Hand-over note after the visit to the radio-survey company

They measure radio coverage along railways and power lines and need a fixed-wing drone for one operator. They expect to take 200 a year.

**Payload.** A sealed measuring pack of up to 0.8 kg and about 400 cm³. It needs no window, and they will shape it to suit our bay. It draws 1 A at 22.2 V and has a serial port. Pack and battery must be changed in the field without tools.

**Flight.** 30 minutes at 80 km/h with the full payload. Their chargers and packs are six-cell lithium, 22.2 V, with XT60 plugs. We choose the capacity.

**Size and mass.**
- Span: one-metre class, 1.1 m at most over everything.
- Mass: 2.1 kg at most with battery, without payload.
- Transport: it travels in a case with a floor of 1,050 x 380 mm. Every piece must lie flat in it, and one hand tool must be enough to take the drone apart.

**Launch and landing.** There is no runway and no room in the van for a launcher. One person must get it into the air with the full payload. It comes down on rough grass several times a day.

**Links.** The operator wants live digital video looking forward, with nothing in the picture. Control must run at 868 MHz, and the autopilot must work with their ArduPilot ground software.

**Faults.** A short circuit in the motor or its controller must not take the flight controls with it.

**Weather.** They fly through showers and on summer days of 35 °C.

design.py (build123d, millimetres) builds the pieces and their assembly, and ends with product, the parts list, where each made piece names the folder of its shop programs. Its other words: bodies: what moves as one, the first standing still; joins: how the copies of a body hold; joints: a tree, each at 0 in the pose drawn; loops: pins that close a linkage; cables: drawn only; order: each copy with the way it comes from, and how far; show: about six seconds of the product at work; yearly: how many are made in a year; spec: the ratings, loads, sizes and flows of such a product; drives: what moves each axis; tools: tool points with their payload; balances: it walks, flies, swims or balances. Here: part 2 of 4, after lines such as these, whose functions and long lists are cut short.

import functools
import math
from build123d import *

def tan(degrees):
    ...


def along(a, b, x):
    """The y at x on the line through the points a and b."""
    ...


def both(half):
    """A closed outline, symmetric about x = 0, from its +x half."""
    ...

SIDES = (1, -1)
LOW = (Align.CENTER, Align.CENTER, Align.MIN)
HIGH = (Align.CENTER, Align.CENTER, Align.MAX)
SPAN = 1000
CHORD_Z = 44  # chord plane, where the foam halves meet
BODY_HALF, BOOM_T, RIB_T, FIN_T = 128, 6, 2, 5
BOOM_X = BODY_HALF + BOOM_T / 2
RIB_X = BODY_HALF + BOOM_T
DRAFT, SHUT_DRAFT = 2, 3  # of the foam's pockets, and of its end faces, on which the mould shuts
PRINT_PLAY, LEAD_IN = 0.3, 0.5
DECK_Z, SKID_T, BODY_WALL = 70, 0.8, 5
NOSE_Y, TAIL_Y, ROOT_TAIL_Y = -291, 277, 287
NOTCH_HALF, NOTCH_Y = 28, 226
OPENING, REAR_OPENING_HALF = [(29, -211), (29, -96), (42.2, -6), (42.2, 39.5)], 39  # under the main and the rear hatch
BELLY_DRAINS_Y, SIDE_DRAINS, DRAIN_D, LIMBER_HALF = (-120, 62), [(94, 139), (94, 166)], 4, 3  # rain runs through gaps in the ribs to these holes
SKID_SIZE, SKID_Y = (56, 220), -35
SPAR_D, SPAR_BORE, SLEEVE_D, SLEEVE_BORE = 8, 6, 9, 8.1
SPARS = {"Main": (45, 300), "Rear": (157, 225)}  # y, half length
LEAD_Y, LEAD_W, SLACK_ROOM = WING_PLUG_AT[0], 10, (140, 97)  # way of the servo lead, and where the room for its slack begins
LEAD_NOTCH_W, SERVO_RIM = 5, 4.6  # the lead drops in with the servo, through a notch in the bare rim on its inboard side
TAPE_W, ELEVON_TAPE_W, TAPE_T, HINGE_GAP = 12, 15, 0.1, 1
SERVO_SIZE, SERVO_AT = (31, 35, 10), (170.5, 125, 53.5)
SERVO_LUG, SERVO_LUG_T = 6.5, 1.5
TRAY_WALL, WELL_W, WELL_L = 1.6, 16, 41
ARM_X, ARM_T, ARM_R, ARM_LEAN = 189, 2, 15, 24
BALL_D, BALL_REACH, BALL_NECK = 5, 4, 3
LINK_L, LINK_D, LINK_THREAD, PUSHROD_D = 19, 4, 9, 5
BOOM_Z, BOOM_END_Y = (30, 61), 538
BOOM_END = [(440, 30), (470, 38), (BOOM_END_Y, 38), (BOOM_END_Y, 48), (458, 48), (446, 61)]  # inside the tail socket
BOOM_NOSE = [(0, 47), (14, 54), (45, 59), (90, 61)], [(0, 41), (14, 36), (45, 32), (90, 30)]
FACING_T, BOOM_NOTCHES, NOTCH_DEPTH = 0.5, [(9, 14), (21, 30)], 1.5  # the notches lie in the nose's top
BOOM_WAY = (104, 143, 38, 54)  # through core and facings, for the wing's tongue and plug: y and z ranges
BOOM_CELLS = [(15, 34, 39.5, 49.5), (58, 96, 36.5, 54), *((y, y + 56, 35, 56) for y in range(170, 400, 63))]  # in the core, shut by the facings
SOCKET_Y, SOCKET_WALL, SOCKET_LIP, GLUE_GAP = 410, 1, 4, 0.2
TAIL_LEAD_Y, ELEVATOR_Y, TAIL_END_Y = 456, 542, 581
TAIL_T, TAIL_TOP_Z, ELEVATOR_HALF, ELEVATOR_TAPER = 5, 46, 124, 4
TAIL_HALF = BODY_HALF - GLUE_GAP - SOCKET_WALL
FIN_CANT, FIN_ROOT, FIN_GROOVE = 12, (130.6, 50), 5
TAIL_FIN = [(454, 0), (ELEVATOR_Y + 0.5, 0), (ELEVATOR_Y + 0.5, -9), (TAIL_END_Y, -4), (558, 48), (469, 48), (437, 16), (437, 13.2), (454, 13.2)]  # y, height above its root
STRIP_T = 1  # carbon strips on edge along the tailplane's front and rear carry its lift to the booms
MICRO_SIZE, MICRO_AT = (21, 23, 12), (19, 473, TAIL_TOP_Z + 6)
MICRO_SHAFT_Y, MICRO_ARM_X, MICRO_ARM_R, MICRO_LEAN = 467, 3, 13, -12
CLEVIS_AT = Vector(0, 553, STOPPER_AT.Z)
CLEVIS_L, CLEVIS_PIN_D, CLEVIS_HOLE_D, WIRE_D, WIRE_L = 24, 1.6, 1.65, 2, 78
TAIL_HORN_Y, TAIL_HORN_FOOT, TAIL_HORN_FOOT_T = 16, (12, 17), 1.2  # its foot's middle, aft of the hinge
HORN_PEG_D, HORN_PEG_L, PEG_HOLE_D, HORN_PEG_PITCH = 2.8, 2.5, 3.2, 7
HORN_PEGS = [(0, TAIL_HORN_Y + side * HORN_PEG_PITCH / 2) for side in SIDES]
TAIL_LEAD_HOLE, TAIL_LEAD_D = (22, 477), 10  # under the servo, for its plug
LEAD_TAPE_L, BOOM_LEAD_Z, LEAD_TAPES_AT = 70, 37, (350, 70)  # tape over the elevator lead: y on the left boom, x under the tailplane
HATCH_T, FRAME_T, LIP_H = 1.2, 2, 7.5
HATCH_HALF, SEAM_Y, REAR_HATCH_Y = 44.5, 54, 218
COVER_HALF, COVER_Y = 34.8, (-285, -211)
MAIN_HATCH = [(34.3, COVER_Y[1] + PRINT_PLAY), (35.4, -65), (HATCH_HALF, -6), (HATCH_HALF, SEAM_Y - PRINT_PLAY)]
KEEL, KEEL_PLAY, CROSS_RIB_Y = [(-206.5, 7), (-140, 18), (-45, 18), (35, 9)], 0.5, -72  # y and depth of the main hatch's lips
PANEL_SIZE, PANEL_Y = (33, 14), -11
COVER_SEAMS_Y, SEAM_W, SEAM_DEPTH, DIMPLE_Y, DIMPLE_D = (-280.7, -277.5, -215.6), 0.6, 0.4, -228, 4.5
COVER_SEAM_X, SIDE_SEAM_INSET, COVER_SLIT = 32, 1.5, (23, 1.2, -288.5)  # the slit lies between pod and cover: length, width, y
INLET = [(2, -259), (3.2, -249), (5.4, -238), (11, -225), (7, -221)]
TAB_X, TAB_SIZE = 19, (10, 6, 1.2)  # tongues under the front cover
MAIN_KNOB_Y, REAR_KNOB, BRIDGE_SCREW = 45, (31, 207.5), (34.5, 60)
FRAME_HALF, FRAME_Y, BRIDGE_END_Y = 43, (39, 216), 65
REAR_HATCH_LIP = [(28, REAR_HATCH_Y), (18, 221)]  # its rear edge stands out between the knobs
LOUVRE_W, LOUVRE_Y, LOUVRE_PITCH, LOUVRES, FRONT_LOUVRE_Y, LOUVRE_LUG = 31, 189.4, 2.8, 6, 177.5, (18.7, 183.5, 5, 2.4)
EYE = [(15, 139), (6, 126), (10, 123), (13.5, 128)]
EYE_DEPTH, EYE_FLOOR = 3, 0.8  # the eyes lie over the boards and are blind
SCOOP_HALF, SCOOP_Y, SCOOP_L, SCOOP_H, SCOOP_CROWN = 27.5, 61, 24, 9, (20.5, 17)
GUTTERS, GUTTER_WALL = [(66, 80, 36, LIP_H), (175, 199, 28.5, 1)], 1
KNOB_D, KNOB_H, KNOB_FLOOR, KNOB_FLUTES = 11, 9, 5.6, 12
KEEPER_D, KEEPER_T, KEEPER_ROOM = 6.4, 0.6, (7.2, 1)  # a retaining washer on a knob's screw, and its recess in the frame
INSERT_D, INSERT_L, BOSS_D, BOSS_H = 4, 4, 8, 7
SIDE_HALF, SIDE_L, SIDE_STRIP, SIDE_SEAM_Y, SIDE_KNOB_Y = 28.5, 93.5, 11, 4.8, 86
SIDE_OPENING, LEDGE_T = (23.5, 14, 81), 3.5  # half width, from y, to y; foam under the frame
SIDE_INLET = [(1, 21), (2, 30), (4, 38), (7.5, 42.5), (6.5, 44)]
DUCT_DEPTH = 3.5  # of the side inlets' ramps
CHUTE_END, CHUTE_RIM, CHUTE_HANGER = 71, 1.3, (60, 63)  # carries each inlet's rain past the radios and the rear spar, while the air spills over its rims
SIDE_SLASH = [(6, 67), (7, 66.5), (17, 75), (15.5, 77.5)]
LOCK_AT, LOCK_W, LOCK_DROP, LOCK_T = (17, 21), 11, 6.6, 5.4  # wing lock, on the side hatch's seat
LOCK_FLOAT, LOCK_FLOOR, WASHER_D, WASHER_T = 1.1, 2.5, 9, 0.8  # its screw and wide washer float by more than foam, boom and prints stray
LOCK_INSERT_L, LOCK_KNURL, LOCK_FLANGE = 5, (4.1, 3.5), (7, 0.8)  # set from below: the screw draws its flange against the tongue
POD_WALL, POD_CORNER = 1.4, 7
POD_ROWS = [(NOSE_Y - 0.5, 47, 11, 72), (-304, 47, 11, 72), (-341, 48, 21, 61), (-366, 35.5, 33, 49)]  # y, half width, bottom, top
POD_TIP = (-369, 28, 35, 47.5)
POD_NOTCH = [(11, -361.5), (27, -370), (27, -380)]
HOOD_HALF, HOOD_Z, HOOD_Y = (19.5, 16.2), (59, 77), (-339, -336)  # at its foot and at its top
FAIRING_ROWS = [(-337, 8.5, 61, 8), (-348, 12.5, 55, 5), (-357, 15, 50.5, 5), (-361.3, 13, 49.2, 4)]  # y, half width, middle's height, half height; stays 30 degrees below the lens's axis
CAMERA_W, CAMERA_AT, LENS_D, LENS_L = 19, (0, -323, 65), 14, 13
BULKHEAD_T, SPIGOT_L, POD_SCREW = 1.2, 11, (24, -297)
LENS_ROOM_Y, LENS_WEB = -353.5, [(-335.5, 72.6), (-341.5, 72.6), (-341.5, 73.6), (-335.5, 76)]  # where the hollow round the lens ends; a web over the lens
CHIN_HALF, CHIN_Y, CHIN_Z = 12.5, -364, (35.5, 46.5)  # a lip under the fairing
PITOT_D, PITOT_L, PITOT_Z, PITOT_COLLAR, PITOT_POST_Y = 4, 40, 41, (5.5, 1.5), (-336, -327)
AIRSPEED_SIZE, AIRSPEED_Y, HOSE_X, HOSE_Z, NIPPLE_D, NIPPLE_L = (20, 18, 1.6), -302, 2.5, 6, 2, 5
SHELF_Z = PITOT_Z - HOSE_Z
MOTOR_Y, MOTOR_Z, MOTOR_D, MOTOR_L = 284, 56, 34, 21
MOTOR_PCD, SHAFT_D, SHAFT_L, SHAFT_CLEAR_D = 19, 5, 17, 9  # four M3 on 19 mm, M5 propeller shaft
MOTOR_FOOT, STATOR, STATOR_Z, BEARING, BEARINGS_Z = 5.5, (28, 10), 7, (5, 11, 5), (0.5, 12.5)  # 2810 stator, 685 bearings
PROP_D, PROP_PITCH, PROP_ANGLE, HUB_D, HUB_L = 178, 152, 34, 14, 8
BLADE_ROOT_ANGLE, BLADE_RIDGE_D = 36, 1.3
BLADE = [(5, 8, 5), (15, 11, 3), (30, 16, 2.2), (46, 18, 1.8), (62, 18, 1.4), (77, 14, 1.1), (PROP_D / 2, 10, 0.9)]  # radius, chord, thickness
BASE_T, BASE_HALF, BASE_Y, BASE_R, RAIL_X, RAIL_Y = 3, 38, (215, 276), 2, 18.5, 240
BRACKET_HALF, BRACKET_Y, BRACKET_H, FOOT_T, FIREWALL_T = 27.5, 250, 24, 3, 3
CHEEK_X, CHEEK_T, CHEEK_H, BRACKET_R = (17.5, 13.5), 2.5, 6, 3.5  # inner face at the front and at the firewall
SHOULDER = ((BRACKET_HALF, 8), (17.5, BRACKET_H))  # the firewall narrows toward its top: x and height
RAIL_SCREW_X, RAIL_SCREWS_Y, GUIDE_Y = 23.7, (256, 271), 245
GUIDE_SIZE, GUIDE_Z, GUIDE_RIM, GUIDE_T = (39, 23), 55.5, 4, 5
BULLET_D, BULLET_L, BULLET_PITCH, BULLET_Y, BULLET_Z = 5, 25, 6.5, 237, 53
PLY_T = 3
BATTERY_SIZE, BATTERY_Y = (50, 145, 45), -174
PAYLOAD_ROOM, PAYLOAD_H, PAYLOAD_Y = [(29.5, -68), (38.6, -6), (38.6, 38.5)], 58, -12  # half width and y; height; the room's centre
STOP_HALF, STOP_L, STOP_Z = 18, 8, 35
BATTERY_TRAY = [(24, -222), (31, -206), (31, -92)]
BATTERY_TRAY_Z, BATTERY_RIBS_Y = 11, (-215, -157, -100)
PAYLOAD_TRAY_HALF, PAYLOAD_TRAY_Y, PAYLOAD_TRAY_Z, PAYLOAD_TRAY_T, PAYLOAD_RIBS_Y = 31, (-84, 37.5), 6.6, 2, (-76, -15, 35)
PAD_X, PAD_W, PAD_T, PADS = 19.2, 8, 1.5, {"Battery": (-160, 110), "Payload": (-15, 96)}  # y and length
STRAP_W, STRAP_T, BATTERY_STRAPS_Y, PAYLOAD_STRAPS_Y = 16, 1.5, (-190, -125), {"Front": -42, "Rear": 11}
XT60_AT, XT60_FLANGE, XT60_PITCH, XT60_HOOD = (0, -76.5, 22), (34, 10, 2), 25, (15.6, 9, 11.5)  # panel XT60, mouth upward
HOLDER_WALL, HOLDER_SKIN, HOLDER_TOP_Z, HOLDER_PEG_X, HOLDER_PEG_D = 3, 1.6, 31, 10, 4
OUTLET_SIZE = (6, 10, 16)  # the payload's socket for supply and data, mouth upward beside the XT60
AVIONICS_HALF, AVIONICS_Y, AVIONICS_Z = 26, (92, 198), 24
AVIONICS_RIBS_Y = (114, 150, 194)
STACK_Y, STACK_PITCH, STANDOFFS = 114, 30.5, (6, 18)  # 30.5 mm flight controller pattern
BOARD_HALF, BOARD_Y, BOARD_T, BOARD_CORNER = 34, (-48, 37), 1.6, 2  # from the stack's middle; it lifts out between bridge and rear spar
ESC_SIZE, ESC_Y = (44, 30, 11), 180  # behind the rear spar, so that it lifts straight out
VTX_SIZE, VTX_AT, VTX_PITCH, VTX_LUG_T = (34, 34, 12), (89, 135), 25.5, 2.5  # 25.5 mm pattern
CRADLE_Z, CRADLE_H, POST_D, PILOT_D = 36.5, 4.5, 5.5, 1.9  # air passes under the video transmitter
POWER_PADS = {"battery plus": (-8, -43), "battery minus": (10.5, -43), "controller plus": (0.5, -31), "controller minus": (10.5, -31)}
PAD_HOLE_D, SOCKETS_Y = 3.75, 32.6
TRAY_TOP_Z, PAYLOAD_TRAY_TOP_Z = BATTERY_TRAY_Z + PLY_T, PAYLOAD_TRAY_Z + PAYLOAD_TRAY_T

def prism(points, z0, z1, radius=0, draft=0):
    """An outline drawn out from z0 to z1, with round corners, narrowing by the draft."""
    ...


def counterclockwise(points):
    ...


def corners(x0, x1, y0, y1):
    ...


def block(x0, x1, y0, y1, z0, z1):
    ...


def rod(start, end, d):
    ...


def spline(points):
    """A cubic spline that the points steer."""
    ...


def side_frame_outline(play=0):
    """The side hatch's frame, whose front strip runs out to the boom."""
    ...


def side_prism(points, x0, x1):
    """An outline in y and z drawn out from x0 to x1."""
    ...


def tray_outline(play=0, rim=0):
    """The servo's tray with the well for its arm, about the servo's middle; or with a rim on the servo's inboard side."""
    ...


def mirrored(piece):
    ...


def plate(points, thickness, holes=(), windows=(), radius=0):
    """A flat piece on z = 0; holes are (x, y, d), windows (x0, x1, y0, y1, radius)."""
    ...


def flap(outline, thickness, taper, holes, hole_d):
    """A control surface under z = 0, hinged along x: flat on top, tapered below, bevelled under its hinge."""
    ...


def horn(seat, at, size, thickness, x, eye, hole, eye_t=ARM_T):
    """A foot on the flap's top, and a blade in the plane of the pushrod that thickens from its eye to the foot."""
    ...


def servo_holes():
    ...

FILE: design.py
@functools.cache
def make_left_servo_tray():
    """Stands on the joint face, about the servo's middle: a nest with four screw posts, and the well in which the arm swings."""
    top, floor = SERVO_AT[2] + SERVO_SIZE[2] / 2 - CHORD_Z, SERVO_AT[2] - SERVO_SIZE[2] / 2 - CHORD_Z
    x, y = (size / 2 + PRINT_PLAY for size in SERVO_SIZE[:2])
    well = tray_outline()[2]
    with BuildPart() as tray:
        add(prism(tray_outline(), 0, top - 0.3, 1.6))
        add([block(-x, x + 1, -y, y, 1, top), prism(corners(x, well[0] - 1, -y, well[1] - 1), 1, top, 2)], mode=Mode.SUBTRACT)
        with BuildSketch():
            with Locations(*((a + math.copysign(0.5, a), b + math.copysign(0.5, b)) for a, b in servo_holes())):
                Rectangle(SERVO_LUG + 0.4, SERVO_LUG + 0.4)
        extrude(amount=top - SERVO_LUG_T)
        with Locations(*((a, b, top - SERVO_LUG_T) for a, b in servo_holes())):
            Hole(PILOT_D / 2, 7)
        add(prism(corners(-8, 8, -y + 3, y - 3), 0, 1, 2), mode=Mode.SUBTRACT)
        with BuildSketch(Plane.YZ.offset(-x)), Locations((LEAD_Y - SERVO_AT[1], 0)):  # open at the top for the lead, and wider below for its plug
            Polygon(*both([(LEAD_W / 2, floor - 1), (LEAD_W / 2, floor + 4), (LEAD_NOTCH_W / 2, top - 2), (LEAD_NOTCH_W / 2, top)]), align=None)
        extrude(amount=TRAY_WALL + 1, both=True, mode=Mode.SUBTRACT)
    return tray.part


def make_right_servo_tray():
    return mirrored(make_left_servo_tray())


# ==== Booms and tail

def boom_outline():
    top, bottom = BOOM_NOSE
    return [*bottom, *BOOM_END, *top[::-1]]


def boom_layer(thickness, windows):
    """Lies in x = y of the aircraft, y = its z; a hole on the main spar's sleeve and a slot on the rear one, both filled with glue."""
    (main_y, _), (rear_y, _) = SPARS.values()
    with BuildPart() as layer:
        add(plate(boom_outline(), thickness, [(main_y, CHORD_Z, SLEEVE_D + GLUE_GAP)], [(*window, 3) for window in windows], 2))
        with BuildSketch(), Locations((rear_y, CHORD_Z)):
            SlotCenterToCenter(1, SLEEVE_D + GLUE_GAP)
        extrude(amount=thickness, mode=Mode.SUBTRACT)
    return layer.part


def make_boom():
    """The sandwich's core, its grain along the boom."""
    top = BOOM_NOSE[0]
    with BuildPart() as boom:
        add(boom_layer(BOOM_T - 2 * FACING_T, [BOOM_WAY, *BOOM_CELLS]))
        for (y0, y1), a, b in zip(BOOM_NOTCHES, top, top[1:]):
            add(prism([(y0, BOOM_Z[1]), *((y, along(a, b, y) - NOTCH_DEPTH) for y in (y0, y1)), (y1, BOOM_Z[1])], 0, BOOM_T), mode=Mode.SUBTRACT)
    return boom.part


def make_boom_facing():
    return boom_layer(FACING_T, [BOOM_WAY])


def fin_plane(side=1):
    lean = math.radians(side * FIN_CANT)
    return Plane((side * FIN_ROOT[0], 0, FIN_ROOT[1]), x_dir=(0, 1, 0), z_dir=(math.cos(lean), 0, -math.sin(lean))).offset(-FIN_T / 2)


def make_tail_fin():
    return plate(TAIL_FIN, FIN_T, radius=1)


@functools.cache
def make_left_tail_socket():
    """A shoe on the boom's end, with a leaning groove for the fin and two lips for the tailplane."""
    grow, top = GLUE_GAP + SOCKET_WALL, FIN_ROOT[1] + FIN_GROOVE
    step, end = TAIL_FIN[0][0] - GLUE_GAP, TAIL_FIN[1][0] - GLUE_GAP
    outline = [(SOCKET_Y, BOOM_Z[0] - grow), *((y, z - grow) for y, z in BOOM_END[:2]), (end, BOOM_END[2][1] - grow), (end, top), (step, top), (step, BOOM_Z[1] + grow),
               (SOCKET_Y, BOOM_Z[1] + grow)]
    with BuildPart() as socket:
        add(side_prism(outline, BODY_HALF - grow, RIB_X + grow))
        add(block(TAIL_HALF - SOCKET_LIP, TAIL_HALF + 0.5, TAIL_LEAD_Y - SOCKET_WALL, end, TAIL_TOP_Z - TAIL_T - SOCKET_WALL, TAIL_TOP_Z + grow))
        add(block(0, TAIL_HALF, TAIL_LEAD_Y, TAIL_END_Y, TAIL_TOP_Z - TAIL_T, TAIL_TOP_Z + GLUE_GAP), mode=Mode.SUBTRACT)
        with BuildSketch(Plane.YZ.offset(BOOM_X)):
            Polygon((SOCKET_Y - 5, BOOM_Z[0]), *BOOM_END, (SOCKET_Y - 5, BOOM_Z[1]), align=None)
            offset(amount=GLUE_GAP, kind=Kind.INTERSECTION)
        extrude(amount=BOOM_T / 2 + GLUE_GAP, both=True, mode=Mode.SUBTRACT)
        add(block(step, TAIL_END_Y, 0, 2 * FIN_GROOVE, -0.05, FIN_T + 0.05).moved(fin_plane().location), mode=Mode.SUBTRACT)
        with BuildSketch(Plane.XZ.offset(-end)), Locations((BOOM_X, CHORD_Z - 1)):
            Circle(2)  # lets powder and spare glue out
        extrude(amount=end - BOOM_END_Y + 1, mode=Mode.SUBTRACT)
    return socket.part


def make_right_tail_socket():
    return mirrored(make_left_tail_socket())


def make_tailplane():
    return plate(corners(-TAIL_HALF, TAIL_HALF, TAIL_LEAD_Y + STRIP_T, ELEVATOR_Y - STRIP_T), TAIL_T, [(*TAIL_LEAD_HOLE, TAIL_LEAD_D)], radius=1)


ELEVATOR = corners(-ELEVATOR_HALF, ELEVATOR_HALF, HINGE_GAP, TAIL_END_Y - ELEVATOR_Y)
ELEVATOR_PLANE = Plane((0, ELEVATOR_Y, TAIL_TOP_Z))


def make_elevator():
    return flap(ELEVATOR, TAIL_T, ELEVATOR_TAPER, HORN_PEGS, PEG_HOLE_D)


def make_elevator_horn():
    """Its eye is run through with a drill when the clevis is fitted."""
    with BuildPart() as part:
        add(horn(ELEVATOR_PLANE, (0, TAIL_HORN_Y), TAIL_HORN_FOOT, TAIL_HORN_FOOT_T, -ARM_T / 2, CLEVIS_AT, CLEVIS_HOLE_D))
        with BuildSketch(ELEVATOR_PLANE), Locations(*HORN_PEGS):
            Circle(HORN_PEG_D / 2)
        extrude(amount=-HORN_PEG_L)
    return part.part


# ==== Hatches; each lies on z = 0

def tongue(front, reach):
    """The side view of a tongue that reaches forward from a hatch's edge, under its neighbour, with a lead-in."""
    top, bottom = -PRINT_PLAY, -PRINT_PLAY - TAB_SIZE[2]
    return [(front - reach, top - 0.4), (front - reach, bottom), (front + reach, bottom), (front + reach, 0), (front, 0), (front, top), (front - reach + 1, top)]


def make_main_hatch():
    """Two tongues go under the front cover, and one knob holds its rear. Between them a frame of fish-bellied lips keeps it flat and centres it in the bay."""
    with BuildPart() as hatch:
        add(plate(both(MAIN_HATCH), HATCH_T, [(0, MAIN_KNOB_Y, 3.4)], radius=1.5))
        with BuildSketch(Plane.XY.offset(HATCH_T)), Locations((0, PANEL_Y)):
            RectangleRounded(*PANEL_SIZE, 2)
            RectangleRounded(PANEL_SIZE[0] - 2, PANEL_SIZE[1] - 2, 1, mode=Mode.SUBTRACT)
        extrude(amount=-HATCH_T / 3, mode=Mode.SUBTRACT)
        for side in SIDES:
            add(side_prism(tongue(MAIN_HATCH[0][1], TAB_SIZE[1]), side * TAB_X - TAB_SIZE[0] / 2, side * TAB_X + TAB_SIZE[0] / 2))
        (front, _), (rear, _) = KEEL[0], KEEL[-1]
        with BuildPart():
            with BuildSketch():
                Polygon(*both([(x - KEEL_PLAY, max(y, front)) for x, y in OPENING]), align=None)
                offset(amount=-HATCH_T, kind=Kind.INTERSECTION, mode=Mode.SUBTRACT)
            extrude(amount=-DECK_Z)
            add(side_prism([(front, 0), *((y, -depth) for y, depth in KEEL), (rear, 0)], -HATCH_HALF, HATCH_HALF), mode=Mode.INTERSECT)
            half = along(OPENING[1][::-1], OPENING[2][::-1], CROSS_RIB_Y) - KEEL_PLAY - HATCH_T / 2
            add(block(-half, half, CROSS_RIB_Y - HATCH_T, CROSS_RIB_Y, -5, 0))
    return hatch.part


def make_front_cover():
    with BuildPart() as cover:
        with BuildSketch() as sketch:
            Polygon(*corners(-COVER_HALF, COVER_HALF, *COVER_Y), align=None)
            Polygon(*counterclockwise(both(INLET)), align=None, mode=Mode.SUBTRACT)
            fillet(sketch.vertices(), 1.5)
        extrude(amount=HATCH_T)
        with Locations(*((0, y, HATCH_T) for y in COVER_SEAMS_Y)):
            Box(2 * COVER_HALF, SEAM_W, SEAM_DEPTH, align=HIGH, mode=Mode.SUBTRACT)
        add([block(side * COVER_SEAM_X, side * (COVER_SEAM_X - SEAM_W), *COVER_SEAMS_Y[1:], HATCH_T - SEAM_DEPTH, HATCH_T) for side in SIDES], mode=Mode.SUBTRACT)
    return cover.part


def make_rear_hatch():
    with BuildPart() as hatch:
        with BuildSketch() as sketch:
            Polygon(*corners(-HATCH_HALF, HATCH_HALF, SEAM_Y, REAR_HATCH_Y), align=None)
            fillet(sketch.vertices().group_by(Axis.Y)[-1], 7)
            Polygon(*both(REAR_HATCH_LIP), align=None)
            with Locations(*((side * x, y) for side in SIDES for x, y in (REAR_KNOB, BRIDGE_SCREW))):
                Circle(1.7, mode=Mode.SUBTRACT)
            with Locations((0, LOUVRE_Y)), GridLocations(1, LOUVRE_PITCH, 1, LOUVRES):
                Rectangle(LOUVRE_W, LOUVRE_PITCH / 2, mode=Mode.SUBTRACT)
            with Locations((0, FRONT_LOUVRE_Y)):
                Rectangle(LOUVRE_W, LOUVRE_PITCH / 2, mode=Mode.SUBTRACT)
            with Locations((0, SCOOP_Y + SCOOP_L / 2)):
                SlotOverall(1.3 * SCOOP_HALF, SCOOP_L / 2 - 1, mode=Mode.SUBTRACT)  # lets the scoop's air in
        extrude(amount=HATCH_T)
        with BuildSketch(Plane.XY.offset(HATCH_T)), Locations(*((side * LOUVRE_LUG[0], LOUVRE_LUG[1]) for side in SIDES)):
            SlotOverall(*LOUVRE_LUG[2:])
        extrude(amount=-SEAM_DEPTH, mode=Mode.SUBTRACT)
        for side in SIDES:
            eye = counterclockwise([(side * x, y) for x, y in EYE])
            with BuildSketch():
                Polygon(*eye, align=None)
                offset(amount=GUTTER_WALL)
            extrude(amount=-EYE_DEPTH - EYE_FLOOR)
            add(prism(eye, -EYE_DEPTH, HATCH_T), mode=Mode.SUBTRACT)
        lip, wall = REAR_OPENING_HALF - 1, GUTTERS[0][1]
        for side in SIDES:  # two lips hold it flat against the air's suction
            add(block(side * lip, side * (lip - 1.4), wall - GUTTER_WALL, REAR_KNOB[1] - 10, -LIP_H, 0))
        for y0, y1, half, upright in GUTTERS:  # the air passes through their open ends
            with BuildSketch(Plane.YZ):
                Polygon((y0, HATCH_T), (y0, -upright), ((y0 + y1) / 2, -upright - (y1 - y0) / 2), (y1, -upright), (y1, HATCH_T), align=None)
                offset(amount=-GUTTER_WALL, kind=Kind.INTERSECTION, mode=Mode.SUBTRACT)
                split(bisect_by=Plane.XZ, keep=Keep.TOP)
            extrude(amount=half, both=True)
        add(block(-lip, lip, wall - GUTTER_WALL, wall, -LIP_H + GUTTER_WALL, 0))
    return hatch.part


def make_scoop():
    """A quarter of a flattened dome, open to the front, on a flange; a seam runs round its crown."""
    def dome(shrink):
        with BuildPart() as solid:
            for k in range(7):
                turn = math.radians(k * 13)
                with BuildSketch(Plane.XZ.offset(-(SCOOP_L - 2 - shrink) * math.sin(turn))):
                    Ellipse((SCOOP_HALF - 2) * math.cos(turn) - shrink, (SCOOP_H - shrink) * math.cos(turn))
            loft()
        return solid.part

    with BuildPart() as seam:
        with BuildSketch():
            Ellipse(*SCOOP_CROWN)
            Ellipse(*(size - SEAM_W for size in SCOOP_CROWN), mode=Mode.SUBTRACT)
        extrude(amount=SCOOP_H)
        add(dome(SEAM_DEPTH), mode=Mode.SUBTRACT)
    with BuildPart() as scoop:
        with BuildSketch():
            Ellipse(SCOOP_HALF, SCOOP_L)
        extrude(amount=1)
        add(dome(0))
        add(dome(HATCH_T + 0.2), mode=Mode.SUBTRACT)
        add(seam.part & block(-SCOOP_HALF, SCOOP_HALF, 2, SCOOP_L, 1, SCOOP_H), mode=Mode.SUBTRACT)
        add(block(-SCOOP_HALF - 1, SCOOP_HALF + 1, 0.5, SCOOP_L + 1, 0, SCOOP_H + 1), mode=Mode.INTERSECT)
    return scoop.part


FRAME_INSERTS = [(0, MAIN_KNOB_Y), *((side * x, y) for x, y in (BRIDGE_SCREW, REAR_KNOB) for side in SIDES)]


def make_hatch_frame():
    """Lies under z = 0, flush in the deck: a ribbed bridge and a rear bar with five inserts."""
    inside = REAR_OPENING_HALF
    with BuildPart() as frame:
        with BuildSketch():
            with Locations((0, sum(FRAME_Y) / 2)):
                RectangleRounded(2 * FRAME_HALF, FRAME_Y[1] - FRAME_Y[0], 3)
            y0, y1 = BRIDGE_END_Y, REAR_KNOB[1] - 6
            with Locations((0, (y0 + y1) / 2)):
                RectangleRounded(2 * inside - 1, y1 - y0, 2, mode=Mode.SUBTRACT)
        extrude(amount=-FRAME_T)
        with Locations((0, MAIN_KNOB_Y)):
            Box(2 * inside - 1, FRAME_T, BOSS_H, align=HIGH)
        with Locations(*FRAME_INSERTS):
            Cylinder(BOSS_D / 2, BOSS_H, align=HIGH)
            CounterSinkHole(INSERT_D / 2, INSERT_D / 2 + 0.3)
        with Locations((0, MAIN_KNOB_Y)):
            Hole(KEEPER_ROOM[0] / 2, KEEPER_ROOM[1])
    return frame.part


@functools.cache
def make_left_side_frame():
    """Lies under z = 0; its front strip stands flush with the hatch, whose tongue goes under it.

    A boss takes the wing's lock screw, which the closed hatch keeps from backing out.
    """
    half, y0, y1 = SIDE_OPENING
    with BuildPart() as frame:
        add(prism(side_frame_outline(), -FRAME_T, 0))
        add(block(-half, half, y0, y1, -FRAME_T, 0), mode=Mode.SUBTRACT)
        with BuildPart() as strip:
            add(prism(side_frame_outline(), 0, HATCH_T))
            add(block(-SPAN, SPAN, SIDE_STRIP, SIDE_L, 0, HATCH_T), mode=Mode.SUBTRACT)
            with Locations((0, SIDE_SEAM_Y, HATCH_T)):
                Box(2 * SIDE_HALF, SEAM_W, SEAM_DEPTH, align=HIGH, mode=Mode.SUBTRACT)
        add(block(-TAB_SIZE[0], TAB_SIZE[0], SIDE_STRIP - 5, y0, -FRAME_T, 0), mode=Mode.SUBTRACT)
        with Locations((0, SIDE_KNOB_Y)):
            Cylinder(BOSS_D / 2, BOSS_H, align=HIGH)
            CounterBoreHole(INSERT_D / 2, KEEPER_ROOM[0] / 2, KEEPER_ROOM[1])
        recess = WASHER_D / 2 + LOCK_FLOAT
        add([block(LOCK_AT[0], half + 0.2, y0 - 0.5, LOCK_AT[1] + recess, -LOCK_DROP, 0), block(LOCK_AT[0] - recess, LOCK_AT[0], y0 - 0.5, LOCK_AT[1], -LOCK_DROP, 0)])
        with Locations(LOCK_AT):
            Cylinder(half + 0.2 - LOCK_AT[0], LOCK_DROP, align=HIGH)
            CounterBoreHole(1.5 + LOCK_FLOAT, recess, LOCK_DROP - LOCK_FLOOR)
    return frame.part

def make_right_side_frame():
    return mirrored(make_left_side_frame())


def make_side_hatch():
    front = SIDE_STRIP + PRINT_PLAY
    with BuildPart() as hatch:
        with BuildSketch() as sketch:
            Polygon(*corners(-SIDE_HALF, SIDE_HALF, front, SIDE_L), align=None)
            fillet(sketch.vertices(), 1)
            Polygon(*counterclockwise(both(SIDE_INLET)), align=None, mode=Mode.SUBTRACT)
            for side in SIDES:
                Polygon(*counterclockwise([(side * x, y) for x, y in SIDE_SLASH]), align=None, mode=Mode.SUBTRACT)
            with Locations((0, SIDE_KNOB_Y)):
                Circle(1.7, mode=Mode.SUBTRACT)
        extrude(amount=HATCH_T)
        for side in SIDES:
            x = SIDE_HALF - SIDE_SEAM_INSET
            add(block(side * x, side * (x - SEAM_W), front, SIDE_L, HATCH_T - SEAM_DEPTH, HATCH_T), mode=Mode.SUBTRACT)
        y0, y1 = SIDE_INLET[0][1] - 1.5, SIDE_INLET[-1][1] + 1.5
        duct = SIDE_INLET[-2][0] + 0.3
        floor, rim = -DUCT_DEPTH - 1, CHUTE_RIM - DUCT_DEPTH
        hanger = [(y, z) for y, heights in zip(CHUTE_HANGER[::-1], ((rim, 0), (0, rim))) for z in heights]
        add(side_prism([(y0, 0), (y0, -1.4), (y1, floor), (CHUTE_END, floor), (CHUTE_END, rim), *hanger, (y1, rim), (y1, 0)], -duct - HATCH_T, duct + HATCH_T))
        add(side_prism([(y0 + 1.2, 0), (y0 + 1.2, -0.5), (y1, -DUCT_DEPTH), (CHUTE_END, -DUCT_DEPTH), (CHUTE_END, 0)], -duct, duct), mode=Mode.SUBTRACT)
        add(side_prism(tongue(front, 4.5), PRINT_PLAY - TAB_SIZE[0], TAB_SIZE[0] - PRINT_PLAY))
    return hatch.part


def make_knob():
    """A fluted grip round the head of an M3 cap screw."""
    with BuildPart() as knob:
        Cylinder(KNOB_D / 2, KNOB_H, align=LOW)
        chamfer(knob.edges().group_by(Axis.Z)[-1], 1)
        with PolarLocations(KNOB_D / 2 + 0.3, KNOB_FLUTES):
            Cylinder(0.8, KNOB_H, align=LOW, mode=Mode.SUBTRACT)
        with Locations((0, 0, KNOB_H)):
            CounterBoreHole(1.6, 2.8, KNOB_H - KNOB_FLOOR)
    return knob.part


# ==== Nose

def pod_loft(rows, inset=0):
    with BuildPart() as solid:
        for y, half, z0, z1 in rows:
            with BuildSketch(Plane.XZ.offset(-y)), Locations((0, (z0 + z1) / 2)):
                RectangleRounded(2 * (half - inset), z1 - z0 - 2 * inset, min(POD_CORNER, (z1 - z0) / 2.5) - inset)
        loft(ruled=True)
    return solid.part


def hood(inset, rear):
    with BuildPart() as solid:
        for half, z, front in zip(HOOD_HALF, (HOOD_Z[0] - 4 * inset, HOOD_Z[1] - inset), HOOD_Y):
            with BuildSketch(Plane.XY.offset(z)):
                Polygon(*corners(inset - half, half - inset, front + inset, rear), align=None)
        loft(ruled=True)
    return solid.part


def make_nose_pod():
    """Two cheeks, the camera's hood and the fairing round its lens, in one shell."""
    rear = POD_ROWS[0]
    with BuildPart() as fairing:
        for y, half, z, height in FAIRING_ROWS:
            with BuildSketch(Plane.XZ.offset(-y)), Locations((0, z)):
                Ellipse(half, height)
        loft()
    with BuildPart() as seam:
        add(block(-SEAM_W / 2, SEAM_W / 2, CHIN_Y, LENS_ROOM_Y + 4, FAIRING_ROWS[-2][2] + 2, HOOD_Z[1]))
        add(fairing.part.moved(Pos(0, 0, -SEAM_DEPTH)), mode=Mode.SUBTRACT)
    with BuildPart() as chin:
        with BuildSketch(Plane.XZ.offset(-POD_NOTCH[0][1] - 1)), Locations((0, sum(CHIN_Z) / 2)):
            RectangleRounded(2 * CHIN_HALF, CHIN_Z[1] - CHIN_Z[0], 4)
        extrude(amount=POD_NOTCH[0][1] + 1 - CHIN_Y)
        fillet(chin.faces().sort_by(Axis.Y)[0].edges(), 1.5)
    with BuildPart() as lens_room:
        add(rod((0, HOOD_Y[1] + 3, CAMERA_AT[2]), (0, LENS_ROOM_Y, CAMERA_AT[2]), LENS_D + 1))
        fillet(lens_room.faces().sort_by(Axis.Y)[0].edges(), LENS_D / 2)
    with BuildPart() as room:
        add(pod_loft([(rear[0] + 1, *rear[1:]), *POD_ROWS[1:]], POD_WALL + 0.1))
        add(prism(both([(x + 0.5, y + 1.6) for x, y in POD_NOTCH]), 0, 100), mode=Mode.SUBTRACT)
        add(hood(POD_WALL, rear[0] + 1))
    with BuildPart() as pod:
        add(pod_loft([*POD_ROWS, POD_TIP]))
        add(prism(both(POD_NOTCH), 0, 100), mode=Mode.SUBTRACT)
        add([hood(0, rear[0]), fairing.part, chin.part, side_prism(LENS_WEB, -1, 1)])
        add([room.part, seam.part], mode=Mode.SUBTRACT)
        with Locations(Plane((0, POD_NOTCH[0][1] + 1.6, PITOT_Z), z_dir=(0, 1, 0))):  # leads the pitot tube in
            CounterSinkHole(PITOT_D / 2 + LEAD_IN, PITOT_D / 2 + 4 * LEAD_IN, POD_NOTCH[0][1] + 2 - CHIN_Y)
        add([lens_room.part,
             *(rod((side * POD_SCREW[0], POD_SCREW[1], 0), (side * POD_SCREW[0], POD_SCREW[1], 20), 3.4) for side in SIDES)], mode=Mode.SUBTRACT)
    return pod.part


POD_FLOOR_Z = POD_ROWS[0][2] + POD_WALL + 0.1


def make_nose_bulkhead():
    """Glued to the foam's face; the pod slides over its rim. It carries camera, pitot tube, airspeed sensor and an antenna."""
    _, half, z0, z1 = POD_ROWS[0]
    inset = POD_WALL + 0.1 + PRINT_PLAY
    face = Plane.XZ.offset(-NOSE_Y)
    with BuildPart() as bulkhead:
        with BuildSketch(face), Locations((0, (z0 + z1) / 2)):
            RectangleRounded(2 * (half - inset), z1 - z0 - 2 * inset, POD_CORNER - inset)
        extrude(amount=SPIGOT_L, both=True)
        chamfer(bulkhead.edges().group_by(Axis.Y)[0], 0.3)
        lean = [(NOSE_Y + CHORD_Z * tan(SHUT_DRAFT), CHORD_Z + up * CHORD_Z) for up in SIDES]
        add(side_prism([lean[0], (NOSE_Y, CHORD_Z), lean[1], (0, lean[1][1]), (0, lean[0][1])], -half, half), mode=Mode.SUBTRACT)
        with BuildSketch(face.offset(BULKHEAD_T)), Locations((0, (z0 + z1) / 2)):
            RectangleRounded(2 * (half - inset - 1), z1 - z0 - 2 * inset - 2, POD_CORNER - inset - 1)
        extrude(amount=SPIGOT_L, mode=Mode.SUBTRACT)
        with BuildSketch(face):
            with Locations((0, 46)):
                RectangleRounded(30, 18, 4)
            with Locations(*((side * 28, 43) for side in SIDES)):
                RectangleRounded(16, 36, 4)
        extrude(amount=2 * BULKHEAD_T, both=True, mode=Mode.SUBTRACT)
        tab = HOOD_HALF[1] - POD_WALL - PRINT_PLAY
        add(block(-tab, tab, NOSE_Y - BULKHEAD_T, NOSE_Y, DECK_Z - 2, HOOD_Z[1] - POD_WALL - PRINT_PLAY))
        add(block(-HOOD_HALF[0] + 1.2, HOOD_HALF[0] - 1.2, NOSE_Y - 0.3, COVER_Y[0] - 0.2, DECK_Z - FRAME_T, DECK_Z - 0.4))
        with Locations((0, COVER_SLIT[2], DECK_Z - FRAME_T)):
            Box(*COVER_SLIT[:2], FRAME_T, align=LOW, mode=Mode.SUBTRACT)
        post, shelf = PITOT_D / 2 + BULKHEAD_T, AIRSPEED_SIZE[0] / 2
        add([block(-HOSE_X - shelf, shelf - HOSE_X, AIRSPEED_Y - AIRSPEED_SIZE[1] / 2, NOSE_Y, SHELF_Z - BULKHEAD_T, SHELF_Z),
             block(-1.5, 1.5, PITOT_POST_Y[0], NOSE_Y, SHELF_Z - 5, SHELF_Z), block(-post, post, *PITOT_POST_Y, SHELF_Z - 1, PITOT_Z + post)])
        with Locations(Plane((0, PITOT_POST_Y[0], PITOT_Z), z_dir=(0, -1, 0))):
            CounterSinkHole((PITOT_D + GLUE_GAP) / 2, PITOT_D / 2 + 0.4, PITOT_POST_Y[1] - PITOT_POST_Y[0])
        for side in SIDES:
            add(block(side * CAMERA_W / 2, side * (CAMERA_W / 2 + 2), CAMERA_AT[1] - 4.5, NOSE_Y, CAMERA_AT[2] - 5, CAMERA_AT[2] + 5))
            with Locations((side * POD_SCREW[0], POD_SCREW[1], POD_FLOOR_Z)):
                Box(BOSS_D + 1, 2 * (POD_SCREW[1] - NOSE_Y + SPIGOT_L), BOSS_H + 1, align=LOW)
                Cylinder(INSERT_D / 2, BOSS_H + 1, align=LOW, mode=Mode.SUBTRACT)
        add(rod((-20, *CAMERA_AT[1:]), (20, *CAMERA_AT[1:]), 2.3), mode=Mode.SUBTRACT)
    return bulkhead.part


# ==== Motor mount

RAIL_HOLES = [(side * RAIL_SCREW_X, y) for y in RAIL_SCREWS_Y for side in SIDES]
GUIDE_HOLES = [(side * RAIL_SCREW_X, GUIDE_Y) for side in SIDES]
MOTOR_HOLES = [(a * MOTOR_PCD / 2 / math.sqrt(2), b * MOTOR_PCD / 2 / math.sqrt(2)) for a in SIDES for b in SIDES]
FIREWALL_Y = MOTOR_Y - FIREWALL_T


def make_motor_base():
    """Bonded between the fuselage's halves; two rails stand into the notch."""
    outline = both([(BASE_HALF, BASE_Y[0]), (BASE_HALF, BASE_Y[1]), (RAIL_X, BASE_Y[1]), (RAIL_X, RAIL_Y), (NOTCH_HALF, RAIL_Y), (NOTCH_HALF, NOTCH_Y)])
    return plate(outline, BASE_T, [(x, y, 3.4) for x, y in RAIL_HOLES + GUIDE_HOLES], radius=BASE_R)


def cheek_x(y):
    return along((BRACKET_Y, CHEEK_X[0]), (FIREWALL_Y, CHEEK_X[1]), y)


def make_motor_bracket():
    """Two feet on the rails, the firewall behind them, and two tapered cheeks that brace it."""
    front = BRACKET_Y - 2 * BRACKET_R - 1
    with BuildPart() as bracket:
        with BuildSketch(), Locations((0, (BRACKET_Y + MOTOR_Y) / 2)):
            RectangleRounded(2 * BRACKET_HALF, MOTOR_Y - BRACKET_Y, 1)
        extrude(amount=BRACKET_H)
        add(prism(both([(cheek_x(front), front), (CHEEK_X[1], FIREWALL_Y)]), 0, BRACKET_H, BRACKET_R), mode=Mode.SUBTRACT)
        for side in SIDES:
            pocket = [(cheek_x(front) + CHEEK_T, front), (2 * BRACKET_HALF, front), (2 * BRACKET_HALF, FIREWALL_Y), (CHEEK_X[1] + CHEEK_T, FIREWALL_Y)]
            add(prism([(side * x, y) for x, y in pocket], FOOT_T, BRACKET_H, BRACKET_R), mode=Mode.SUBTRACT)
        add(side_prism([(BRACKET_Y, CHEEK_H), (FIREWALL_Y, BRACKET_H), (BRACKET_Y, BRACKET_H)], -BRACKET_HALF, BRACKET_HALF), mode=Mode.SUBTRACT)
        with BuildSketch(Plane.XZ.offset(-MOTOR_Y)):
            for side in SIDES:
                Polygon(*counterclockwise([(side * x, z) for x, z in (*SHOULDER, (BRACKET_HALF, BRACKET_H))]), align=None)
        extrude(amount=FIREWALL_T + BRACKET_R, mode=Mode.SUBTRACT)
        with Locations(*((x, y, FOOT_T) for x, y in RAIL_HOLES)):
            Hole(1.7, FOOT_T)
        with BuildSketch(Plane.XZ.offset(-MOTOR_Y)), Locations((0, MOTOR_Z - CHORD_Z)):
            Circle(SHAFT_CLEAR_D / 2)
            with Locations(*MOTOR_HOLES):
                Circle(1.7)
        extrude(amount=FIREWALL_T, mode=Mode.SUBTRACT)
    return bracket.part


BULLETS_X = [k * BULLET_PITCH for k in (-1, 0, 1)]


def make_wire_guide():
    """A hoop on two feet, with a cradle for the three phase connectors."""
    centre = GUIDE_Z - CHORD_Z
    with BuildPart() as guide:
        with BuildSketch(Plane.XZ), Locations((0, centre)):
            Ellipse(GUIDE_SIZE[0] / 2, GUIDE_SIZE[1] / 2)
            Ellipse(GUIDE_SIZE[0] / 2 - GUIDE_RIM, GUIDE_SIZE[1] / 2 - GUIDE_RIM, mode=Mode.SUBTRACT)
            with Locations((0, -centre)):
                Rectangle(2 * RAIL_X, FOOT_T, align=(Align.CENTER, Align.MIN))
                Rectangle(3 * BULLET_PITCH + 1.5, BULLET_Z - CHORD_Z, align=(Align.CENTER, Align.MIN))
            with Locations(*((x, BULLET_Z - GUIDE_Z) for x in BULLETS_X)):
                Circle(BULLET_D / 2 + 0.05, mode=Mode.SUBTRACT)
        extrude(amount=GUIDE_T / 2, both=True)
        for side in SIDES:
            add(plate(corners(side * (RAIL_X - 5), side * BRACKET_HALF, -4, 4), FOOT_T, [(side * RAIL_SCREW_X, 0, 3.4)], radius=2))
    return guide.part


# ==== Trays, skid and board

STACK_HOLES = [(a * STACK_PITCH / 2, b * STACK_PITCH / 2) for a in SIDES for b in SIDES]


HOLDER_PEGS = [(side * HOLDER_PEG_X, XT60_AT[1]) for side in SIDES]
XT60_HOLES = [(side * XT60_PITCH / 2, 0) for side in SIDES]
VTX_HOLES = [(a * VTX_PITCH / 2, b * VTX_PITCH / 2) for a in SIDES for b in SIDES]


def tray_windows(ribs):
    return [(-15, 15, a + 7, b - 7, 6) for a, b in zip(ribs, ribs[1:])]


def make_battery_tray():
    """Carries the battery under two straps."""
    half = BATTERY_SIZE[0] / 2
    slots = [(side * (half - 1.5), side * (half + 2), y - STRAP_W / 2 - 5, y + STRAP_W / 2 + 5, 1) for y in BATTERY_STRAPS_Y for side in SIDES]
    return plate(both(BATTERY_TRAY), PLY_T, windows=slots + tray_windows(BATTERY_RIBS_Y), radius=5)


def make_payload_tray():
    """Lies low in the belly, on three ribs; two straps pass under it between them."""
    holes = [(x, y, HOLDER_PEG_D + GLUE_GAP) for x, y in HOLDER_PEGS]
    return plate(corners(-PAYLOAD_TRAY_HALF, PAYLOAD_TRAY_HALF, *PAYLOAD_TRAY_Y), PAYLOAD_TRAY_T, holes, tray_windows(PAYLOAD_RIBS_Y), 5)


def make_socket_holder():
    """Pegged to the payload's tray: its front stop, with a shelf into which the battery's socket slides with its leads on, and a ledge for the payload's socket."""
    (_, y, top), foot = XT60_AT, PAYLOAD_TRAY_TOP_Z
    front, rear = y - XT60_FLANGE[1] / 2, PAYLOAD_ROOM[0][1]
    with BuildPart() as holder:
        add([block(-STOP_HALF, STOP_HALF, rear - HOLDER_WALL, rear, foot, HOLDER_TOP_Z), block(STOP_HALF - HOLDER_SKIN, STOP_HALF, front, rear, foot, top),
             block(-STOP_HALF, STOP_HALF + OUTLET_SIZE[0], front, rear, foot, foot + HOLDER_SKIN), block(-STOP_HALF, STOP_HALF, front, rear, top - HOLDER_SKIN, top)])
        add([block(x - POST_D / 2, x + POST_D / 2, y - POST_D / 2, rear, top - 4.5, top) for x, _ in XT60_HOLES])
        add(block(-XT60_HOOD[0] / 2 - PRINT_PLAY, XT60_HOOD[0] / 2 + PRINT_PLAY, front, rear - HOLDER_WALL, top - HOLDER_SKIN, top), mode=Mode.SUBTRACT)
        with Locations(*((x, y, top) for x, _ in XT60_HOLES)):
            Hole(PILOT_D / 2, 6)
        with Locations(*((*at, foot) for at in HOLDER_PEGS)):
            Cone(HOLDER_PEG_D / 2 - 0.3, HOLDER_PEG_D / 2, PAYLOAD_TRAY_T, align=HIGH)
    return holder.part


def make_avionics_tray():
    windows = [(-9, 9, AVIONICS_Y[0] + 7, AVIONICS_RIBS_Y[1] - 5, 4), (-12, 12, AVIONICS_RIBS_Y[1] + 5, AVIONICS_RIBS_Y[2] - 6, 4)]
    return plate(corners(-AVIONICS_HALF, AVIONICS_HALF, *AVIONICS_Y), PLY_T, [(x, STACK_Y + y, 3.4) for x, y in STACK_HOLES], windows, 6)


def make_transmitter_cradle():
    """Four posts on a frame hold the video transmitter off the foam, in the air from the side inlet."""
    half = VTX_PITCH / 2 + POST_D / 2
    with BuildPart() as cradle:
        add(plate(corners(-half, half, -half, half), 1, windows=[(-10, 10, -10, 10, 3)], radius=POST_D / 2 - 0.1))
        with Locations(*VTX_HOLES):
            Cylinder(POST_D / 2 - 0.2, CRADLE_H, align=LOW)
            Cylinder(PILOT_D / 2, CRADLE_H, align=LOW, mode=Mode.SUBTRACT)
    return cradle.part


def make_belly_skid():
    drains = [(0, y - SKID_Y, DRAIN_D) for y in BELLY_DRAINS_Y]
    return plate(corners(-SKID_SIZE[0] / 2, SKID_SIZE[0] / 2, -SKID_SIZE[1] / 2, SKID_SIZE[1] / 2), SKID_T, drains, radius=20)


def make_power_board():
    holes = [*((x, y, 3.2) for x, y in STACK_HOLES), *((x, y, PAD_HOLE_D) for x, y in POWER_PADS.values())]
    return plate(corners(-BOARD_HALF, BOARD_HALF, *BOARD_Y), BOARD_T, holes, radius=BOARD_CORNER)


# ==== Bought: fasteners and stock

def socket_screw(d, length, head_d, head_h, key, dome=False):
    with BuildPart() as screw:
        with BuildSketch(Plane.XZ):
            with BuildLine():
                Polyline((0, head_h), (0, -length), (0.38 * d, -length), (d / 2, 0.12 * d - length), (d / 2, 0), (head_d / 2, 0), (head_d / 2, head_h * (0.15 if dome else 0.9)))
                if dome:
                    RadiusArc((head_d / 2, 0.15 * head_h), (0.22 * head_d, head_h), -0.55 * head_d)
                    Line((0.22 * head_d, head_h), (0, head_h))
                else:
                    Polyline((head_d / 2, 0.9 * head_h), (0.45 * head_d, head_h), (0, head_h))
            make_face()
        revolve(axis=Axis.Z)
        with BuildSketch(Plane.XY.offset(head_h)):
            RegularPolygon(key / 2, 6, major_radius=False)
        extrude(amount=-0.55 * head_h, mode=Mode.SUBTRACT)
    return screw.part


def make_tapping_screw():
    with BuildPart() as screw:
        with BuildSketch(Plane.XZ):
            Polygon((0, -6.5), (0.2, -6.5), (1.1, -4.74), (1.1, 0), (2.1, 0), (2.1, 1.06), (1.4, 1.83), (0, 1.83), align=None)
        revolve(axis=Axis.Z)
        with Locations((0, 0, 1.83)), PolarLocations(0, 2, angular_range=180):
            Box(2.2, 0.5, 1, align=HIGH, mode=Mode.SUBTRACT)
    return screw.part


def make_set_screw():
    with BuildPart() as screw:
        Cylinder(1.5, 3, align=HIGH)
        chamfer(screw.edges().sort_by(Axis.Z)[0], 0.35)
        with BuildSketch():
            RegularPolygon(0.75, 6, major_radius=False)
        extrude(amount=-1.2, mode=Mode.SUBTRACT)
    return screw.part


def nut(d, flats, height, collar=0):
    with BuildPart() as part:
        with BuildSketch():
            RegularPolygon(flats / 2, 6, major_radius=False)
        extrude(amount=height)
        if collar:
            with Locations((0, 0, height)):
                Cone(0.47 * flats, 0.4 * flats, collar, align=LOW)
        Hole(d / 2)
    return part.part


def tube(d, bore, length, align=LOW, lead_in=0):
    with BuildPart() as part:
        Cylinder(d / 2, length, align=align)
        if lead_in:
            chamfer(part.edges().filter_by(GeomType.CIRCLE), lead_in)
        if bore:
            Hole(bore / 2)
    return part.part


def strip(length, width, thickness):
    with BuildPart() as part:
        Box(length, width, thickness, align=LOW)
    return part.part


def make_lock_insert():
    """Flanged heat-set insert with a plain pilot: its flange bears on z = 0 from below. Its 4.4 knurl melts into the tongue, and is drawn at its mean diameter."""
    with BuildPart() as insert:
        Cylinder(INSERT_D / 2, LOCK_INSERT_L, align=LOW)
        Cylinder(LOCK_KNURL[0] / 2, LOCK_KNURL[1], align=LOW)
        Cylinder(LOCK_FLANGE[0] / 2, LOCK_FLANGE[1], align=HIGH)
        Hole(1.5)
    return insert.part


def make_knob_cap():
    """Its peg sticks in the key socket of the screw under it."""
    with BuildPart() as cap:
        Cylinder(2.75, KNOB_H - KNOB_FLOOR - 3, align=LOW)
        with BuildSketch():
            RegularPolygon(1.26, 6, major_radius=False)
        extrude(amount=-1.5)
    return cap.part


def make_lead_tape():
    """Tape along x, stuck down on z = 0 on both sides of a lead."""
    outside, inside = [(TAPE_W / 2, 0), (TAPE_W / 2, TAPE_T), (1.7, TAPE_T), (0.9, 2)], [(0.8, 2 - TAPE_T), (1.6, 0)]
    with BuildPart() as tape:
        add(side_prism([*both(outside), *((-y, z) for y, z in inside[::-1]), *inside], -LEAD_TAPE_L / 2, LEAD_TAPE_L / 2))
    return tape.part


# ==== Bought: servos and linkage

def make_wing_servo():
    """Flat wing servo, about its middle, shaft toward +x; the lid's corners are its lugs."""
    x, y, z = (size / 2 for size in SERVO_SIZE)
    with BuildPart() as case:
        with BuildSketch(Plane.XY.offset(-z)):
            RectangleRounded(2 * x, 2 * y, 2)
        extrude(amount=2 * z)
        with Locations(*((a + math.copysign(0.5, a), b + math.copysign(0.5, b), -z) for a, b in servo_holes())):
            Box(SERVO_LUG + 1, SERVO_LUG + 1, 2 * z - SERVO_LUG_T, align=LOW, mode=Mode.SUBTRACT)
        with Locations(*((a, b, z) for a, b in servo_holes())):
            Hole(1.2)
        with BuildSketch(Plane.XY.offset(z)):
            RectangleRounded(2 * x - 6, 2 * y - 14, 1)
        extrude(amount=-0.2, mode=Mode.SUBTRACT)
        add(rod((x - 5, 0, 0), (x, 0, 0), 5.1), mode=Mode.SUBTRACT)
    return case.part


def servo_output(shaft, offset, reach, hub_d, hole):
    """Splined shaft along z, its hub and the arm toward +x, which begins at z = offset."""
    with BuildPart() as output:
        with BuildSketch(Plane.XY.offset(offset)):
            Circle(hub_d / 2)
            Polygon((0, -hub_d / 2 + 0.4), (reach, -2.4), (reach, 2.4), (0, hub_d / 2 - 0.4), align=None)
            with Locations((reach, 0)):
                Circle(2.5)
                Circle(hole / 2, mode=Mode.SUBTRACT)
        extrude(amount=ARM_T)
        with Locations((0, 0, 0.3)):
            Cylinder(hub_d / 2, offset - 0.3, align=LOW)
        with Locations((0, 0, -4.9)):
            Cylinder(shaft / 2, 5.2, align=LOW)
        with Locations((0, 0, offset + ARM_T)):
            Cone(2.2, 1.5, 1.2, align=LOW)
    return output.part


def make_tail_servo():
    """Micro servo lying on its side, about its middle, shaft toward -x."""
    x, y, z = (size / 2 for size in MICRO_SIZE)
    with BuildPart() as case:
        Box(*MICRO_SIZE)
        fillet(case.edges().filter_by(Axis.X), 1.2)
        with Locations((-x + 5, 0)):
            Box(1.6, 2 * y + 7, 2 * z - 1)
        for seam in (-x + 8, x - 4):
            add(block(seam, seam + 0.4, -y, y, z - 0.3, z), mode=Mode.SUBTRACT)
        add(rod((-x, MICRO_SHAFT_Y - MICRO_AT[1], 0), (-x + 5, MICRO_SHAFT_Y - MICRO_AT[1], 0), 4.1), mode=Mode.SUBTRACT)
    return case.part


def make_link_ball():
    """The ball of an M2 ball link, with its stand-off toward -z."""
    with BuildPart() as ball:
        Sphere(BALL_D / 2)
        with Locations((0, 0, -BALL_REACH)):
            Cylinder(1.6, BALL_REACH + BALL_NECK, align=LOW)
            Cone(2.3, 1.6, 1, align=LOW)
        Hole(1.05)
    return ball.part


def make_link_socket():
    """The nylon eye of an M2 ball link; its shank runs toward +x."""
    with BuildPart() as socket:
        Cylinder(4, 2.6)
        with Locations(Location((3, 0, 0), (0, 90, 0))):
            Cone(1.3, LINK_D / 2, 6, align=LOW)
        add(rod((9, 0, 0), (LINK_L, 0, 0), LINK_D))
        add(rod((LINK_L - LINK_THREAD, 0, 0), (LINK_L, 0, 0), 2), mode=Mode.SUBTRACT)
        Sphere(BALL_D / 2 + 0.03, mode=Mode.SUBTRACT)
    return socket.part


def make_rod_connector():
    """Screw-lock connector: the wire passes along y; its pivot points to +x, with a shoulder for the nut."""
    with BuildPart() as connector:
        with Locations((0, 0, -2.5)):
            Cylinder(2.5, 6.5, align=LOW)
        add([rod((1.5, 0, 0), (MICRO_ARM_X - 0.1, 0, 0), 3.6), rod((1.5, 0, 0), (MICRO_ARM_X + ARM_T + 0.1, 0, 0), 2.6), rod((1.5, 0, 0), (MICRO_ARM_X + ARM_T + 3.1, 0, 0), 2)])
        add([rod((0, -3, 0), (0, 3, 0), WIRE_D + 0.04), rod((0, 0, 0), (0, 0, 4), 3)], mode=Mode.SUBTRACT)
    return connector.part


def make_clevis():
    """Sprung steel clevis about its pin, its M2 barrel toward -y."""
    with BuildPart() as clevis:
        with BuildSketch(Plane.YZ), Locations((-8, 0)):
            SlotCenterToCenter(16, 4.4)
        extrude(amount=ARM_T / 2 + 0.8, both=True)
        add(block(-ARM_T / 2 - 0.15, ARM_T / 2 + 0.15, -15, 5, -3, 3), mode=Mode.SUBTRACT)
        add([rod((0, -CLEVIS_L, 0), (0, -15.5, 0), 4), rod((-ARM_T / 2 - 1.2, 0, 0), (ARM_T / 2 + 1.2, 0, 0), CLEVIS_PIN_D)])
        add(rod((0, -CLEVIS_L, 0), (0, -15, 0), WIRE_D), mode=Mode.SUBTRACT)
    return clevis.part


# ==== Bought: motor and propeller; z runs aft from the mounting face

def make_motor_foot():
    with BuildPart() as foot:
        Cylinder(MOTOR_D / 2 - 1.5, MOTOR_FOOT, align=LOW)
        Cylinder(6.5, BEARINGS_Z[1] + BEARING[2], align=LOW)
        add(block(-7, 7, MOTOR_D / 2 - 5, MOTOR_D / 2 + 1, 0, MOTOR_FOOT - 1))  # where the phase wires leave
        Hole(BEARING[1] / 2 - 0.7)
        for z0, z1 in ((0, BEARINGS_Z[0] + BEARING[2]), (BEARINGS_Z[1], MOTOR_L)):
            add(rod((0, 0, z0), (0, 0, z1), BEARING[1]), mode=Mode.SUBTRACT)
        with Locations(*MOTOR_HOLES):
            Hole(1.5)
    return foot.part


def make_motor_stator():
    """Twelve wound teeth."""
    d, length = STATOR
    with BuildPart() as stator:
        with BuildSketch(Plane.XY.offset(STATOR_Z)):
            Circle(d / 2)
            Circle(d / 2 - 1, mode=Mode.SUBTRACT)
            with PolarLocations(d / 2, 12, 15):
                Rectangle(3, 1.5, mode=Mode.SUBTRACT)
            with PolarLocations(d / 2 - 3.5, 12):
                Rectangle(6, 2)
            Circle(8.5)
            Circle(6.5, mode=Mode.SUBTRACT)
        extrude(amount=length)
        with Locations((0, 0, STATOR_Z + length / 2)), PolarLocations(d / 2 - 3.3, 12):
            Box(3.8, 4, length + 2)
    return stator.part


def make_motor_bell():
    """Bell, fourteen magnets and shaft."""
    cap = MOTOR_L - 2.5
    with BuildPart() as bell:
        with BuildSketch(Plane.XZ):
            Polygon((0, 0), (3.4, 0), (3.4, BEARINGS_Z[0]), (SHAFT_D / 2, BEARINGS_Z[0]), (SHAFT_D / 2, BEARINGS_Z[1] + BEARING[2]), (3.4, BEARINGS_Z[1] + BEARING[2]), (3.4, cap),
                    (MOTOR_D / 2 - 1, cap), (MOTOR_D / 2 - 1, MOTOR_FOOT + 0.5), (MOTOR_D / 2, MOTOR_FOOT + 0.5), (MOTOR_D / 2, cap + 0.3), (MOTOR_D / 2 - 2, cap + 1.3),
                    (HUB_D / 2, cap + 1.8),
                    (HUB_D / 2, MOTOR_L), (SHAFT_D / 2, MOTOR_L), (SHAFT_D / 2, MOTOR_L + SHAFT_L), (0, MOTOR_L + SHAFT_L), align=None)
        revolve(axis=Axis.Z)
        with Locations((0, 0, STATOR_Z)), PolarLocations(STATOR[0] / 2 + 1.2, 14):
            Box(1.8, 4.6, STATOR[1], align=LOW)
        with Locations((0, 0, cap)), PolarLocations(11.3, 6):
            Cylinder(3.4, 3, align=LOW, mode=Mode.SUBTRACT)
    return bell.part


def make_propeller():
    """Right-handed, about the middle of its hub; it pulls toward +z."""
    sections, ridge = [], []
    for r, chord, thickness in BLADE:
        pitch = min(math.atan2(PROP_PITCH, 2 * math.pi * r), math.radians(BLADE_ROOT_ANGLE))
        plane = Plane((r, 0, -0.5), x_dir=(0, math.cos(pitch), math.sin(pitch)), z_dir=(1, 0, 0))
        back = [(0.45, 0), (0.45, 0.45), (0.2, 0.85), (-0.2, 0.55), (-0.55, 0.12)]
        face = [(-0.55, -0.12), (-0.2, -0.2), (0.2, -0.4), (0.45, -0.35), (0.45, 0)]
        back, face = ([plane.from_local_coords((u * chord, v * thickness, 0)) for u, v in side] for side in (back, face))
        sections.append(Wire([spline(back), Edge.make_line(back[-1], face[0]), spline(face)]))
        ridge.append(plane.from_local_coords((0.05 * chord, 0.45 * thickness, 0)))
    blade = Solid.make_loft(sections) + rod(ridge[2], ridge[4], BLADE_RIDGE_D)
    with BuildPart() as propeller:
        Cylinder(HUB_D / 2, HUB_L)
        with PolarLocations(0, 2):
            add(blade)
        Hole(SHAFT_D / 2 + 0.02)
    return propeller.part


# ==== Bought: battery and electronics

def unit(size, radius, *lumps):
    """A module standing on z = 0, with its chips and sockets as lumps (x, y, z, length, width, height)."""
    with BuildPart() as part:
        with BuildSketch():
            RectangleRounded(*size[:2], radius)
        extrude(amount=size[2])
        for x, y, z, *lump in lumps:
            with Locations((x, y, z)):
                Box(*lump, align=LOW)
    return part.part


def make_battery():
    with BuildPart() as battery:
        Box(*BATTERY_SIZE, align=LOW)
        fillet(battery.edges(), 3)
    return battery.part


def make_battery_strap():
    """Under the tray and round the battery."""
    width, height = BATTERY_SIZE[0], BATTERY_SIZE[2] + PAD_T + PLY_T
    with BuildPart() as part:
        with BuildSketch(Plane.XZ), Locations((0, height / 2)):
            RectangleRounded(width + 2 * STRAP_T, height + 2 * STRAP_T, 2 * STRAP_T)
            RectangleRounded(width, height, STRAP_T, mode=Mode.SUBTRACT)
        extrude(amount=STRAP_W / 2, both=True)
    return part.part


def payload_strap(y):
    """Under the tray and round the largest load that the room takes at y."""
    height = PAYLOAD_TRAY_T + PAD_T + PAYLOAD_H

    def girth(grow):
        with BuildPart() as solid:
            for edge in (-STRAP_W / 2, STRAP_W / 2):
                half = min(along(PAYLOAD_ROOM[0][::-1], PAYLOAD_ROOM[1][::-1], y + edge), PAYLOAD_ROOM[-1][0]) + grow
                foot = PAYLOAD_TRAY_HALF + grow
                with BuildSketch(Plane.XZ.offset(-edge)):
                    Polygon(*both([(foot, -grow), (foot, PAYLOAD_TRAY_T - grow / 2), (half, 8 - grow / 2), (half, height - 1), (half - 1 - grow / 2, height + grow)]), align=None)
            loft(ruled=True)
        return solid.part

    with BuildPart() as part:
        add(girth(STRAP_T))
        add(girth(0), mode=Mode.SUBTRACT)
    return part.part


def make_speed_controller():
    with BuildPart() as controller:
        add(unit((*ESC_SIZE[:2], ESC_SIZE[2] - 3), 3))
        with Locations((0, 0, ESC_SIZE[2] - 3)), GridLocations(3.5, 1, 11, 1):
            Box(1.2, ESC_SIZE[1] - 8, 3, align=LOW)
    return controller.part

def make_flight_controller():
    with BuildPart() as controller:
        add(unit((38, 38, BOARD_T), 3, (0, 0, BOARD_T, 14, 14, 1.5), (0, 11, BOARD_T, 3, 3, 1), (-8, 9, BOARD_T, 2.5, 2.5, 1),
                 *((side * 16.5, y, BOARD_T, 4.5, 9, 3) for side in SIDES for y in (-5.5, 5.5)), *((x, side * 16.5, BOARD_T, 9, 4.5, 3) for side in SIDES for x in (-5.5, 5.5))))
        with Locations(*STACK_HOLES):
            Hole(1.6)
    return controller.part


def make_video_transmitter():
    with BuildPart() as transmitter:
        add(unit((*VTX_SIZE[:2], VTX_SIZE[2] - 2), 3))
        with Locations((0, 0, VTX_SIZE[2] - 2)), GridLocations(3.5, 1, 7, 1):
            Box(1.4, 28, 2, align=LOW)
        with Locations(*((x + math.copysign(1.5, x), y + math.copysign(1.5, y), VTX_LUG_T) for x, y in VTX_HOLES)):
            Box(8, 8, VTX_SIZE[2], align=LOW, mode=Mode.SUBTRACT)
        with Locations(*VTX_HOLES):
            Hole(1.2)
    return transmitter.part
